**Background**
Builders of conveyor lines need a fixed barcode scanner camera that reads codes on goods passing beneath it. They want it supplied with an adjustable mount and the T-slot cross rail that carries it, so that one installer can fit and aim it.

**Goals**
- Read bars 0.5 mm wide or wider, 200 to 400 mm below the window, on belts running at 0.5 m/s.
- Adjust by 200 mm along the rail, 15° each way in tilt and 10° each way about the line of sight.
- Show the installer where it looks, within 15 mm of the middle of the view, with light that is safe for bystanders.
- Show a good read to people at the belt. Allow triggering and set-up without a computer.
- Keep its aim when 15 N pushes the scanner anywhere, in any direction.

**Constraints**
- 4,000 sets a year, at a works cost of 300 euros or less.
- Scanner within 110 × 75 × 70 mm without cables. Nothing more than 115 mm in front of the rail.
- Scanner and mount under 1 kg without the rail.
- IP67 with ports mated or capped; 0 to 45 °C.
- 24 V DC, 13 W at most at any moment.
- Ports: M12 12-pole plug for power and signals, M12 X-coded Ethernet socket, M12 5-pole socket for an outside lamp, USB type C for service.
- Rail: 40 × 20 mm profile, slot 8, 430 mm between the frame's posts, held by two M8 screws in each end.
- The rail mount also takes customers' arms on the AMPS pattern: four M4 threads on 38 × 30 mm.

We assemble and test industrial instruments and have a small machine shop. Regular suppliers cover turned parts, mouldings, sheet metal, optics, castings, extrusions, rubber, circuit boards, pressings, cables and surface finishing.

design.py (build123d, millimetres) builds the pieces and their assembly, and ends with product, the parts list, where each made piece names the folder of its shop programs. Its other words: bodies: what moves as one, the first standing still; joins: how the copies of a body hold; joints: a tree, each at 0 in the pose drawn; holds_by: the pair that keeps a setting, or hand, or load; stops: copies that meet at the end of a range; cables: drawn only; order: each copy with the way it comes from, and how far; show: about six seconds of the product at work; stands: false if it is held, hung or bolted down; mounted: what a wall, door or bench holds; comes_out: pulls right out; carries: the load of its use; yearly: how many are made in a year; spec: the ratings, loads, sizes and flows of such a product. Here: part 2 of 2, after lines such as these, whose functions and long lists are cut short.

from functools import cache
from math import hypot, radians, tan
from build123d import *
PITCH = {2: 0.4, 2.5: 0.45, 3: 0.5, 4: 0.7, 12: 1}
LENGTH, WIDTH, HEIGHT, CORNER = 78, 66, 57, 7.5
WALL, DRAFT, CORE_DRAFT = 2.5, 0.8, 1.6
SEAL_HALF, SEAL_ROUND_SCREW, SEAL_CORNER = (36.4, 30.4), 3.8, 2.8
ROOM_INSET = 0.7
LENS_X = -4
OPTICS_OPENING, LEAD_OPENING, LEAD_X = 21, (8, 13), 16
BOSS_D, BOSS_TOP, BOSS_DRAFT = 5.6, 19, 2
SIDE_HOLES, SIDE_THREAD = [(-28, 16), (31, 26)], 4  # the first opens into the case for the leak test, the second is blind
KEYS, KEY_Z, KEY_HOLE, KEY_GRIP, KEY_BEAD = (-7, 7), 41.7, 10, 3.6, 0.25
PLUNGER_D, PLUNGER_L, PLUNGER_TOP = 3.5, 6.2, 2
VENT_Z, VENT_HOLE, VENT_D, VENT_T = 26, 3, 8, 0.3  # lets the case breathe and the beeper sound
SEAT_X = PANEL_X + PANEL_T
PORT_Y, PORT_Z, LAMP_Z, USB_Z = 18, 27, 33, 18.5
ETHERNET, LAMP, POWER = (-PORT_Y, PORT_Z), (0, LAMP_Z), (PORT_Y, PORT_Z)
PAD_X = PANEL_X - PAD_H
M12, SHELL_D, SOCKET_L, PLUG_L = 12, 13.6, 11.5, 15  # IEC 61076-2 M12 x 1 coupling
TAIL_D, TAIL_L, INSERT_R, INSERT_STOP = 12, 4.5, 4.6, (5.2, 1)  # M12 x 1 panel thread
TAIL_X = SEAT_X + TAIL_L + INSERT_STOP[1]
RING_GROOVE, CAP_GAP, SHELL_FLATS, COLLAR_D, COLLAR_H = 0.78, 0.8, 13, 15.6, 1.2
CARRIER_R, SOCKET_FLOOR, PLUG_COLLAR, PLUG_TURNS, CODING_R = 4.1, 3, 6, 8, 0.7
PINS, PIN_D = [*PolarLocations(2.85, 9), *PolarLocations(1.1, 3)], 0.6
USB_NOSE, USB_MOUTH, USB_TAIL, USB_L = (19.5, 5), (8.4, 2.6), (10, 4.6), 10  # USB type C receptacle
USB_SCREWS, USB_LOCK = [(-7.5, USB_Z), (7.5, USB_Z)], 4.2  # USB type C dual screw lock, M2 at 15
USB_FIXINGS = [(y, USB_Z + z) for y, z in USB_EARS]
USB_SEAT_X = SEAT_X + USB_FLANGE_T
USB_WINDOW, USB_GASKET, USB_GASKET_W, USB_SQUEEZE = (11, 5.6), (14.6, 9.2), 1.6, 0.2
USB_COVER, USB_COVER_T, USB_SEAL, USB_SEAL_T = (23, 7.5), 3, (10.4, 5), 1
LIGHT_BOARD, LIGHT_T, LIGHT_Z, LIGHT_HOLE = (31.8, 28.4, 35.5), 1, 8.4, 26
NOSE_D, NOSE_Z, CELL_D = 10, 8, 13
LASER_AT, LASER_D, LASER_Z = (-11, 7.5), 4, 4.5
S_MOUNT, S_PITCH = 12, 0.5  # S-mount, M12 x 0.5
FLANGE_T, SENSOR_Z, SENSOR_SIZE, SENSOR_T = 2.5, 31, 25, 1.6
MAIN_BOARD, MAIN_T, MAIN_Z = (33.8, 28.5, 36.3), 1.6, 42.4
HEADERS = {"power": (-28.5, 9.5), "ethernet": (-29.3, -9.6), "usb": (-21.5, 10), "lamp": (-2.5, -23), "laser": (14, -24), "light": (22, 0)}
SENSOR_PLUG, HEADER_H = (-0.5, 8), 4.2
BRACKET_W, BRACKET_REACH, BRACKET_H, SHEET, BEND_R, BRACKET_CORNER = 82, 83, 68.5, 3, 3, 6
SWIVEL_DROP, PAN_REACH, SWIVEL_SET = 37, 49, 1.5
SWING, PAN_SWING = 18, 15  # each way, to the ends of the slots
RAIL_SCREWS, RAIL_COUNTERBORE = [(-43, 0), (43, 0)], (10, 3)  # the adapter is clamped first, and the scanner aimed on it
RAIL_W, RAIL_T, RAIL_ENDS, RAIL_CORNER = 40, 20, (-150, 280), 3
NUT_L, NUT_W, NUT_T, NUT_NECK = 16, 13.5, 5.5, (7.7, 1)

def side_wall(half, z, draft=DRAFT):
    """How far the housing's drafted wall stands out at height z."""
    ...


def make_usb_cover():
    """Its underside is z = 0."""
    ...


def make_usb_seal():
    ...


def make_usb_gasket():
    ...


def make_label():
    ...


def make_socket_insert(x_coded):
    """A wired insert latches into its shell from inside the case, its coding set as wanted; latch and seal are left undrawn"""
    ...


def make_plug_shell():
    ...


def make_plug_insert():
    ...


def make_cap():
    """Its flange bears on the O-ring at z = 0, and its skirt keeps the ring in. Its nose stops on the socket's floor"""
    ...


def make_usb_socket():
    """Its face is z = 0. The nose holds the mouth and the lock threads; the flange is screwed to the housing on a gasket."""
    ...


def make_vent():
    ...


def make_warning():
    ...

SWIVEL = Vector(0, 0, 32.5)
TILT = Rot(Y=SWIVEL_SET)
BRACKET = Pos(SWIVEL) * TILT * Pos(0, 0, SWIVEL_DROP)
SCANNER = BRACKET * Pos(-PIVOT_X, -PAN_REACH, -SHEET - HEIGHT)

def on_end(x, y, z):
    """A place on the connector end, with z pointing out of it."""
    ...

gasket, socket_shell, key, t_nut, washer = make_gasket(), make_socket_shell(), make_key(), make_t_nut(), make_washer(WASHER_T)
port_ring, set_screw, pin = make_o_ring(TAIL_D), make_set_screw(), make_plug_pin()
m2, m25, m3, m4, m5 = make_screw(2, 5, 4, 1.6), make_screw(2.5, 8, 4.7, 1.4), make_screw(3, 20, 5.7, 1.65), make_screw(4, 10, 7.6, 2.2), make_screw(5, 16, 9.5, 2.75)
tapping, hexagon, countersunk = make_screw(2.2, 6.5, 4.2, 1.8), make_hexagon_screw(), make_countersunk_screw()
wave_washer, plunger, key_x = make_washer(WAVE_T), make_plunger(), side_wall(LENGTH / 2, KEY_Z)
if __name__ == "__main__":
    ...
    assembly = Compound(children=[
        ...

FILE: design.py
        on_end(SEAT_X, *LAMP) * make_socket_insert(False),  # Lamp insert-1
        on_end(SEAT_X, *POWER) * make_plug_shell(),  # Power plug-1
        on_end(SEAT_X, *POWER) * make_plug_insert(),  # Power insert-1
        *[on_end(SEAT_X, *POWER) * place * pin for place in PINS],  # Power pin

        on_end(SEAT_X - SOCKET_L - CAP_GAP / 2, *LAMP) * port_ring,  # Cap O-ring-1
        on_end(SEAT_X - SOCKET_L - CAP_GAP, *LAMP) * make_cap(),  # Port cap-1
        on_end(PAD_X, 0, USB_Z) * make_usb_socket(),  # USB socket-1
        on_end(USB_SEAT_X + USB_SQUEEZE, 0, USB_Z) * make_usb_gasket(),  # USB gasket-1
        *[on_end(SEAT_X, y, z) * countersunk for y, z in USB_FIXINGS],  # Flange screw
        on_end(PAD_X + USB_SQUEEZE, 0, USB_Z) * make_usb_seal(),  # USB seal-1
        on_end(PAD_X, 0, USB_Z) * make_usb_cover(),  # USB cover-1
        *[on_end(PAD_X - USB_COVER_T / 2, y, z) * m2 for y, z in USB_SCREWS],  # USB screw
        *[SCANNER * Pos(key_x, y, KEY_Z) * Rot(Y=90) * key for y in KEYS],  # Key
        *[SCANNER * Pos(key_x + PLUNGER_TOP, y, KEY_Z) * Rot(Y=90) * plunger for y in KEYS],  # Key plunger
        *[SCANNER * Pos(x, -side_wall(WIDTH / 2, z), z) * Rot(X=90) * set_screw for x, z in SIDE_HOLES],  # Blanking screw
        SCANNER * Pos(0, -side_wall(WIDTH / 2, 0), 0) * Rot(X=90 + DRAFT) * make_label(),  # Label-1
        SCANNER * Rot(Z=90) * Pos(0, -side_wall(LENGTH / 2, 0), 0) * Rot(X=90 + DRAFT) * make_warning(),  # Warning sign-1
        SCANNER * Pos(side_wall(SEAL_HALF[0] - ROOM_INSET, VENT_Z, CORE_DRAFT), 0, VENT_Z) * Rot(Y=CORE_DRAFT - 90) * make_vent(),  # Vent-1
    ])


def made(folder, material, finish, **more):
    return {"folder": folder, "material": material, "finish": finish, **more}


def thread(d, pitch, start, end, male, x=0):
    return {"male": male, "d": d, "pitch": pitch, "from": [x, 0, start], "to": [x, 0, end]}


def copies(name, first, last):
    return [f"{name}-{k}" for k in range(first, last + 1)]


def put(names, way=None, travel=40):
    names = [names] if isinstance(names, str) else names
    return {"put": names, "from": way, "travel": travel} if way is not None else {"put": names}


def lead(d, finish, *stations):
    """A lead inside the scanner; each station is a point and the way the lead runs there."""
    return {"d": d, "finish": finish, "through": [["scanner", (SCANNER * Pos(at)).position, way] for at, way in stations]}


def plugged(header, x=0, y=0):
    return Vector(*HEADERS[header], MAIN_Z - HEADER_H) + (x, y), UP


ALONG, FRONT = Vector(1, 0, 0), Vector(0, -1, 0)
UP, DOWN, LEFT, RIGHT = ((TILT * Pos(way)).position for way in ((0, 0, 1), (0, 0, -1), (-1, 0, 0), (1, 0, 0)))
PAIR = [("red plastic", -0.6), ("black plastic", 0.6)]
TRIO = [("black plastic", -1.25), ("red plastic", 0), ("green plastic", 1.25)]
CARRIAGE_HALF = RAIL_SCREWS[1][0] + NUT_L / 2
TAIL = thread(TAIL_D, 1, 0, -TAIL_L, True)
SOCKET = {"material": "brass", "finish": "nickel", "threads": [TAIL, thread(M12, 1, SOCKET_L, SOCKET_FLOOR, False)]}
INSERT = {"material": "PA6", "finish": "black plastic"}
ETHERNET_UNIT = "two-piece M12 X-coded 8-pole panel socket, M12 x 1 panel thread, snap-in insert with AWG 26 leads, IP67"
LAMP_UNIT = "two-piece M12 A-coded 5-pole panel socket, M12 x 1 panel thread, snap-in insert with AWG 26 leads, IP67"
POWER_UNIT = "two-piece M12 A-coded 12-pole panel plug, M12 x 1 panel thread, snap-in insert with AWG 26 leads, 30 V 1.5 A, IP67"
SHELLS = ["Ethernet socket", "Lamp socket", "Power plug"]
BLACK = "#1c1c1e paint"
BLACK_A2 = {"material": "stainless steel", "finish": "blackened steel"}
SCANNER_COPIES = [
    *(f"{name}-1" for name in (
        "Housing", "Front cover", "Rear cover", "Light window", "Camera window", "Baffle", "Lens array", "Light board", "Lens mount", "Lens",
        "Laser aimer", "Image sensor", "Main board", "Processor module", "Thermal pad", "Connector panel", "Ethernet socket", "Ethernet insert",
        "Lamp socket", "Lamp insert", "Power plug", "Power insert", "Cap O-ring", "Port cap", "USB socket", "USB seal", "USB cover", "Label", "Vent",
        "USB gasket", "Window tape", "Warning sign")),
    *copies("Cover gasket", 1, 2), *copies("Cover screw", 1, 8), *copies("Board screw", 1, 10), *copies("Sensor screw", 1, 2),
    *copies("Port O-ring", 1, 3), *copies("USB screw", 1, 2), *copies("Key", 1, 2), *copies("Blanking screw", 1, 2),
    *copies("Flash capacitor", 1, 2), *copies("Flange screw", 1, 2), *copies("Key plunger", 1, 2), *copies("Power pin", 1, len(PINS)), *copies("Washer", 1, 4), *copies("Scanner screw", 1, 4)]

product = {
    "name": "Fixed-mount barcode scanner on a swivel bracket",
    "yearly": 4000,
    "pieces": {
        "Rail": made("rail", "aluminium 6063-T6", "aluminium"),
        "Adapter": made("adapter", "aluminium 6061-T6", "#1c1c1e anodised"),
        "Bracket": made("bracket", "mild steel S235", BLACK),
        "Housing": made("housing", "aluminium A380", "#bfe84a paint"),
        "Front cover": made("front_cover", "aluminium A380", BLACK),
        "Rear cover": made("rear_cover", "aluminium A380", BLACK),
        "Cover gasket": made("gasket", "silicone", "black rubber"),
        "Connector panel": made("panel", "PC-ABS", "black plastic"),
        "USB cover": made("usb_cover", "PC-ABS", "black plastic"),
        "USB seal": made("usb_seal", "rubber EPDM", "black rubber"),
        "USB gasket": made("usb_gasket", "silicone", "black rubber"),
        "Key": made("key", "silicone", "clear"),  # two status lamps shine through the web of each
        "Key plunger": made("key_plunger", "PC", "clear"),
        "Window tape": made("window_tape", "foam", "black rubber"),
        "Label": made("label", "PET", "#232325 plastic"),
        "Light window": made("light_window", "PC", "clear"),
        "Lens array": made("lens_array", "PC", "clear"),
        "Baffle": made("baffle", "rubber EPDM", "black rubber"),
        "Lens mount": made("lens_mount", "PBT-GF30", "black plastic"),
        "Light board": made("light_board", "FR4", "black"),
        "Main board": made("main_board", "FR4", "green"),
        "Camera window": {"bought": "anti-reflection glass window 25 x 25 x 1.5", "material": "glass", "finish": "clear"},
        "Lens": {"bought": "S-mount lens, f 11 mm, with liquid focus cell and flex lead", "material": "aluminium", "finish": "#1c1c1e anodised", "grams": 5,
                 "threads": [thread(S_MOUNT, S_PITCH, 17, 26, True)]},

        "Laser aimer": {"bought": "laser module 650 nm 1 mW class 2, 5 V, 4 x 17", "material": "brass", "finish": "nickel", "grams": 1},
        "Image sensor": {"bought": "camera module 2 MP global shutter, MIPI, with liquid lens driver, 3.3 V 0.4 W", "material": "FR4", "finish": "green", "grams": 4},
        "Processor module": {"bought": "vision processor module 30 x 30, castellated, 5 V 2.5 W", "material": "FR4", "finish": "steel", "grams": 5},
        "Thermal pad": {"bought": "self-adhesive thermal gap pad 16 x 16 x 1.5, 3 W/mK", "material": "silicone", "finish": "grey rubber"},
        "Flash capacitor": {"bought": "SMD electrolytic capacitor 100 uF 35 V, 6.3 x 7.7, 105 C", "material": "aluminium", "finish": "aluminium"},
        "Warning sign": {"bought": "self-adhesive hot-surface sign ISO 7010 W017, 25 mm sides", "material": "PET", "finish": "#f5b800 plastic"},
        "Ethernet socket": {"bought": ETHERNET_UNIT, **SOCKET},
        "Ethernet insert": {"bought": ETHERNET_UNIT, **INSERT},
        "Lamp socket": {"bought": LAMP_UNIT, **SOCKET},
        "Lamp insert": {"bought": LAMP_UNIT, **INSERT},
        "Power plug": {"bought": POWER_UNIT, "material": "brass", "finish": "nickel", "threads": [TAIL]},
        "Power insert": {"bought": POWER_UNIT, **INSERT},
        "Power pin": {"bought": POWER_UNIT, "material": "brass", "finish": "gold"},
        "Port cap": {"bought": "M12 x 1 screw cap for sockets", **INSERT, "threads": [thread(M12, 1, 0, -6, True)]},
        "USB socket": {"bought": "IP67 flanged USB type C receptacle with dual screw lock and six leads", "material": "stainless steel", "finish": "steel", "grams": 5,
                       "threads": [thread(2, PITCH[2], 0, -USB_LOCK, False, y) for y, _ in USB_SCREWS]},
        "Vent": {"bought": "self-adhesive membrane vent on a polyester ring, 8 mm, IP67, passes sound", "material": "PET", "finish": "white plastic"},
        "T-nut": {"bought": "roll-in T-slot nut, slot 8, M5", "material": "steel", "finish": "zinc steel", "threads": [thread(5, 0.8, NUT_NECK[1], -NUT_T, False)]},
        # Rail, swivel, guide, scanner, cover and flange screws have a locking patch, which their standard names don't say
        "Rail screw": {"bought": "ISO7380 M5x16", "finish": "zinc steel"},
        "Swivel screw": {"bought": "ISO4017 M4x12", **BLACK_A2},
        "Guide screw": {"bought": "ISO7380 M4x10", **BLACK_A2},
        "Wave washer": {"bought": "DIN137 M4", **BLACK_A2},
        "Scanner screw": {"bought": "ISO7380 M4x10", **BLACK_A2},
        "Washer": {"bought": "ISO7089 M4", **BLACK_A2},
        "Cover screw": {"bought": "ISO7380 M3x20", **BLACK_A2},
        "Board screw": {"bought": "ISO7380 M2.5x8", "finish": "blackened steel"},
        "Sensor screw": {"bought": "TAPPING 2.2x6.5"},
        "USB screw": {"bought": "ISO7045 M2x5", **BLACK_A2},
        "Flange screw": {"bought": "ISO10642 M2x6", **BLACK_A2},
        "Blanking screw": {"bought": "ISO4026 M2.5x3", "finish": "stainless steel"},
        "Port O-ring": {"bought": "ORING 12x1"},
        "Cap O-ring": {"bought": "ORING 12x1"},
    },
    "bodies": {
        "rail": ["Rail-1"],
        "carriage": ["Adapter-1", *copies("T-nut", 1, 2), *copies("Rail screw", 1, 2), *copies("Swivel screw", 1, 2),
                     *copies("Guide screw", 1, 2), *copies("Wave washer", 1, 2), *copies("Washer", 5, 8)],
        "bracket": ["Bracket-1"],
        "scanner": SCANNER_COPIES,
    },

    "joins": [
        ["Window tape-1", "Front cover-1", "glue"], ["Light window-1", "Window tape-1", "glue"], ["Camera window-1", "Front cover-1", "glue"],
        ["Connector panel-1", "Housing-1", "glue"], ["USB seal-1", "USB cover-1", "glue"], ["Label-1", "Housing-1", "glue"], ["Warning sign-1", "Housing-1", "glue"], ["Vent-1", "Housing-1", "glue"],
        ["Laser aimer-1", "Lens mount-1", "glue"], ["Processor module-1", "Main board-1", "solder"], *[[name, "Main board-1", "solder"] for name in copies("Flash capacitor", 1, 2)], ["Thermal pad-1", "Processor module-1", "glue"],
        ["Ethernet insert-1", "Ethernet socket-1", "press"], ["Lamp insert-1", "Lamp socket-1", "press"], ["Power insert-1", "Power plug-1", "press"],
        *[[name, "Power insert-1", "press"] for name in copies("Power pin", 1, len(PINS))],
        ["Baffle-1", "Lens-1", "press"], ["Cover gasket-1", "Housing-1", "press"], ["Cover gasket-2", "Rear cover-1", "press"],
        *[[f"Key plunger-{k}", f"Key-{k}", "press"] for k in (1, 2)],
        *[[name, "Housing-1", "snap"] for name in copies("Key", 1, 2)],
        # These are screwed in, and the glue is a thread sealant that locks them
        ["Lens-1", "Lens mount-1", "glue"],
        *[[name, "Housing-1", "glue"] for name in ("Ethernet socket-1", "Lamp socket-1", "Power plug-1", *copies("Blanking screw", 1, 2))],
    ],
    # The guide screws are set once, and their wave washers hold the swivel while it is aimed; a 7 mm flat spanner then locks it.
    # Each joint moves only while its screws are slackened; they are drawn tight
    "joints": [
        {"name": "travel", "type": "slide", "on": "rail", "moves": "carriage", "at": SWIVEL, "axis": ALONG, "range": [RAIL_ENDS[0] - CARRIAGE_HALF, RAIL_ENDS[1] + CARRIAGE_HALF],
         "comes_out": True, "holds_by": ["T-nut-1", "Rail-1"]},
        {"name": "swivel", "type": "hinge", "on": "carriage", "moves": "bracket", "at": SWIVEL, "axis": -FRONT, "range": [-SWING - SWIVEL_SET, SWING - SWIVEL_SET],
         "holds_by": ["Washer-5", "Bracket-1"]},
        {"name": "pan", "type": "hinge", "on": "bracket", "moves": "scanner", "at": (BRACKET * Pos(0, -PAN_REACH, -SHEET)).position, "axis": UP, "range": [-PAN_SWING, PAN_SWING],
         "holds_by": ["Washer-1", "Bracket-1"]},
    ],
    "stops": [
        {"joint": "swivel", "at": SWING - SWIVEL_SET, "between": ["Swivel screw-2", "Bracket-1"]},
        {"joint": "swivel", "at": -SWING - SWIVEL_SET, "between": ["Swivel screw-1", "Bracket-1"]},
        {"joint": "pan", "at": PAN_SWING, "between": ["Scanner screw-1", "Bracket-1"]},
        {"joint": "pan", "at": -PAN_SWING, "between": ["Scanner screw-3", "Bracket-1"]},
    ],
    "cables": [
        lead(2.5, "red plastic", ((TAIL_X, *POWER), RIGHT), plugged("power")),
        lead(2.5, "blue plastic", ((TAIL_X, *ETHERNET), RIGHT), plugged("ethernet")),
        lead(1.6, "grey plastic", ((TAIL_X, *LAMP), RIGHT), ((-23, -10, 28), FRONT), ((-12, -23, 28), RIGHT), plugged("lamp")),
        lead(1.6, "black plastic", ((PAD_X + USB_L, 0, USB_Z), RIGHT), ((-24, 5, 24), UP), plugged("usb")),
        *[lead(0.9, finish, ((LASER_AT[0] - u, LASER_AT[1] + u, BOSS_TOP + FLANGE_T), UP), ((-4, 12 + u, 27), RIGHT), ((13 + u, 2, 25), FRONT), plugged("laser", u, 0))
          for finish, u in PAIR],
        # The light board lies face down, so its lead takes half a turn to join pin 1 to pin 1
        *[lead(0.9, finish, ((LEAD_X, -u, LIGHT_Z + LIGHT_T + HEADER_H), UP), ((19 + 1.5 * u, 0, 26), UP), plugged("light", 0, u)) for finish, u in TRIO],
        lead(0.4, "#c8842c plastic", ((LENS_X, 10.5, SENSOR_Z + SENSOR_T + 1), -FRONT), ((LENS_X, 22, 37), UP), ((SENSOR_PLUG[0], SENSOR_PLUG[1] + 5, MAIN_Z - 1.2), FRONT)),
        lead(0.4, "#c8842c plastic", ((LENS_X + CELL_D / 2, 0, 15), RIGHT), ((11, 0, 20), UP), ((LENS_X + SENSOR_SIZE / 2, 5, SENSOR_Z), UP)),
    ],
    # All leads are plugged into the main board's open face, no two plugs alike, with the rear cover beside the housing; they are no step here
    "order": [
        {"group": "optics", "steps": [
            put("Lens mount-1"), put("Lens-1", DOWN), put("Laser aimer-1", DOWN), put("Image sensor-1", UP), put(copies("Sensor screw", 1, 2), UP)]},
        {"group": "main board", "steps": [put("Main board-1"), put("Processor module-1", UP), put("Thermal pad-1", UP), put(copies("Flash capacitor", 1, 2), UP)]},
        {"group": "back", "steps": [
            put("Rear cover-1"), put("Cover gasket-2", DOWN), put("@main board", DOWN), put(copies("Board screw", 7, 10), DOWN)]},
        {"group": "front", "steps": [put("Front cover-1"), put("Window tape-1", UP), put(["Light window-1", "Camera window-1"], UP)]},
        *[{"group": name, "steps": [put(f"{name}-1"), put(f"Port O-ring-{k}", RIGHT)]} for k, name in enumerate(SHELLS, 1)],
        *[{"group": f"key {k}", "steps": [put(f"Key-{k}"), put(f"Key plunger-{k}", LEFT)]} for k in (1, 2)],
        {"group": "usb", "steps": [put("USB socket-1"), put("USB gasket-1", RIGHT)]},
        {"group": "cap", "steps": [put("Port cap-1"), put("Cap O-ring-1", RIGHT)]},
        {"group": "usb cover", "steps": [put("USB cover-1"), put("USB seal-1", RIGHT)]},
        {"group": "scanner", "steps": [
            put("Housing-1"), put("Vent-1", LEFT, 10), *[put(f"@{name}", LEFT) for name in SHELLS],
            put(["Ethernet insert-1", "Lamp insert-1"], RIGHT, 30), put(["Power insert-1", *copies("Power pin", 1, len(PINS))], RIGHT, 30),
            put("@usb", LEFT), put(copies("Flange screw", 1, 2), LEFT), put("Connector panel-1", LEFT), put("@key 1", RIGHT), put("@key 2", RIGHT),
            put("@optics", UP, 60), put(copies("Board screw", 5, 6), UP, 60),
            put("Light board-1", DOWN), put("Lens array-1", DOWN), put(copies("Board screw", 1, 4), DOWN), put("Baffle-1", DOWN),
            put("@back", UP), put(copies("Cover screw", 5, 8), UP),
            put("Cover gasket-1", DOWN), put("@front", DOWN), put(copies("Cover screw", 1, 4), DOWN),
            put("@cap", LEFT), put("@usb cover", LEFT), put(copies("USB screw", 1, 2), LEFT),
            put(copies("Blanking screw", 1, 2), FRONT), put("Label-1", FRONT), put("Warning sign-1", RIGHT)]},
        put("Rail-1"), put("T-nut-2", -ALONG, 230), put("T-nut-1", -ALONG, 140), put("Adapter-1", FRONT), put(copies("Rail screw", 1, 2), FRONT),
        put("Bracket-1", FRONT), put(copies("Washer", 5, 8), FRONT, 100), put(copies("Wave washer", 1, 2), FRONT, 100),
        put(copies("Guide screw", 1, 2), FRONT, 100), put(copies("Swivel screw", 1, 2), FRONT, 100),
        put("@scanner", DOWN, 80), put(copies("Washer", 1, 4), UP), put(copies("Scanner screw", 1, 4), UP),
    ],
    "show": [
        {"move": {"travel": 60}, "seconds": 1}, {"move": {"swivel": 15}, "seconds": 1}, {"move": {"pan": -15}, "seconds": 1},
        {"light": True, "seconds": 1}, {"move": {"swivel": -15, "pan": 15}, "seconds": 1}, {"move": {"travel": 0, "swivel": 0, "pan": 0}, "seconds": 1},
    ],
    "carries": [{"on": ["Housing-1"], "newtons": 18}],
    "stands": False,
    "mounted": ["Rail-1"],  # the machine's frame holds it by its ends
    "spec": {"volts": 24, "watts": 8, "ip": 67, "mates": [["Ethernet socket-1", "M12x1"], ["Lamp socket-1", "M12x1"]]},
}
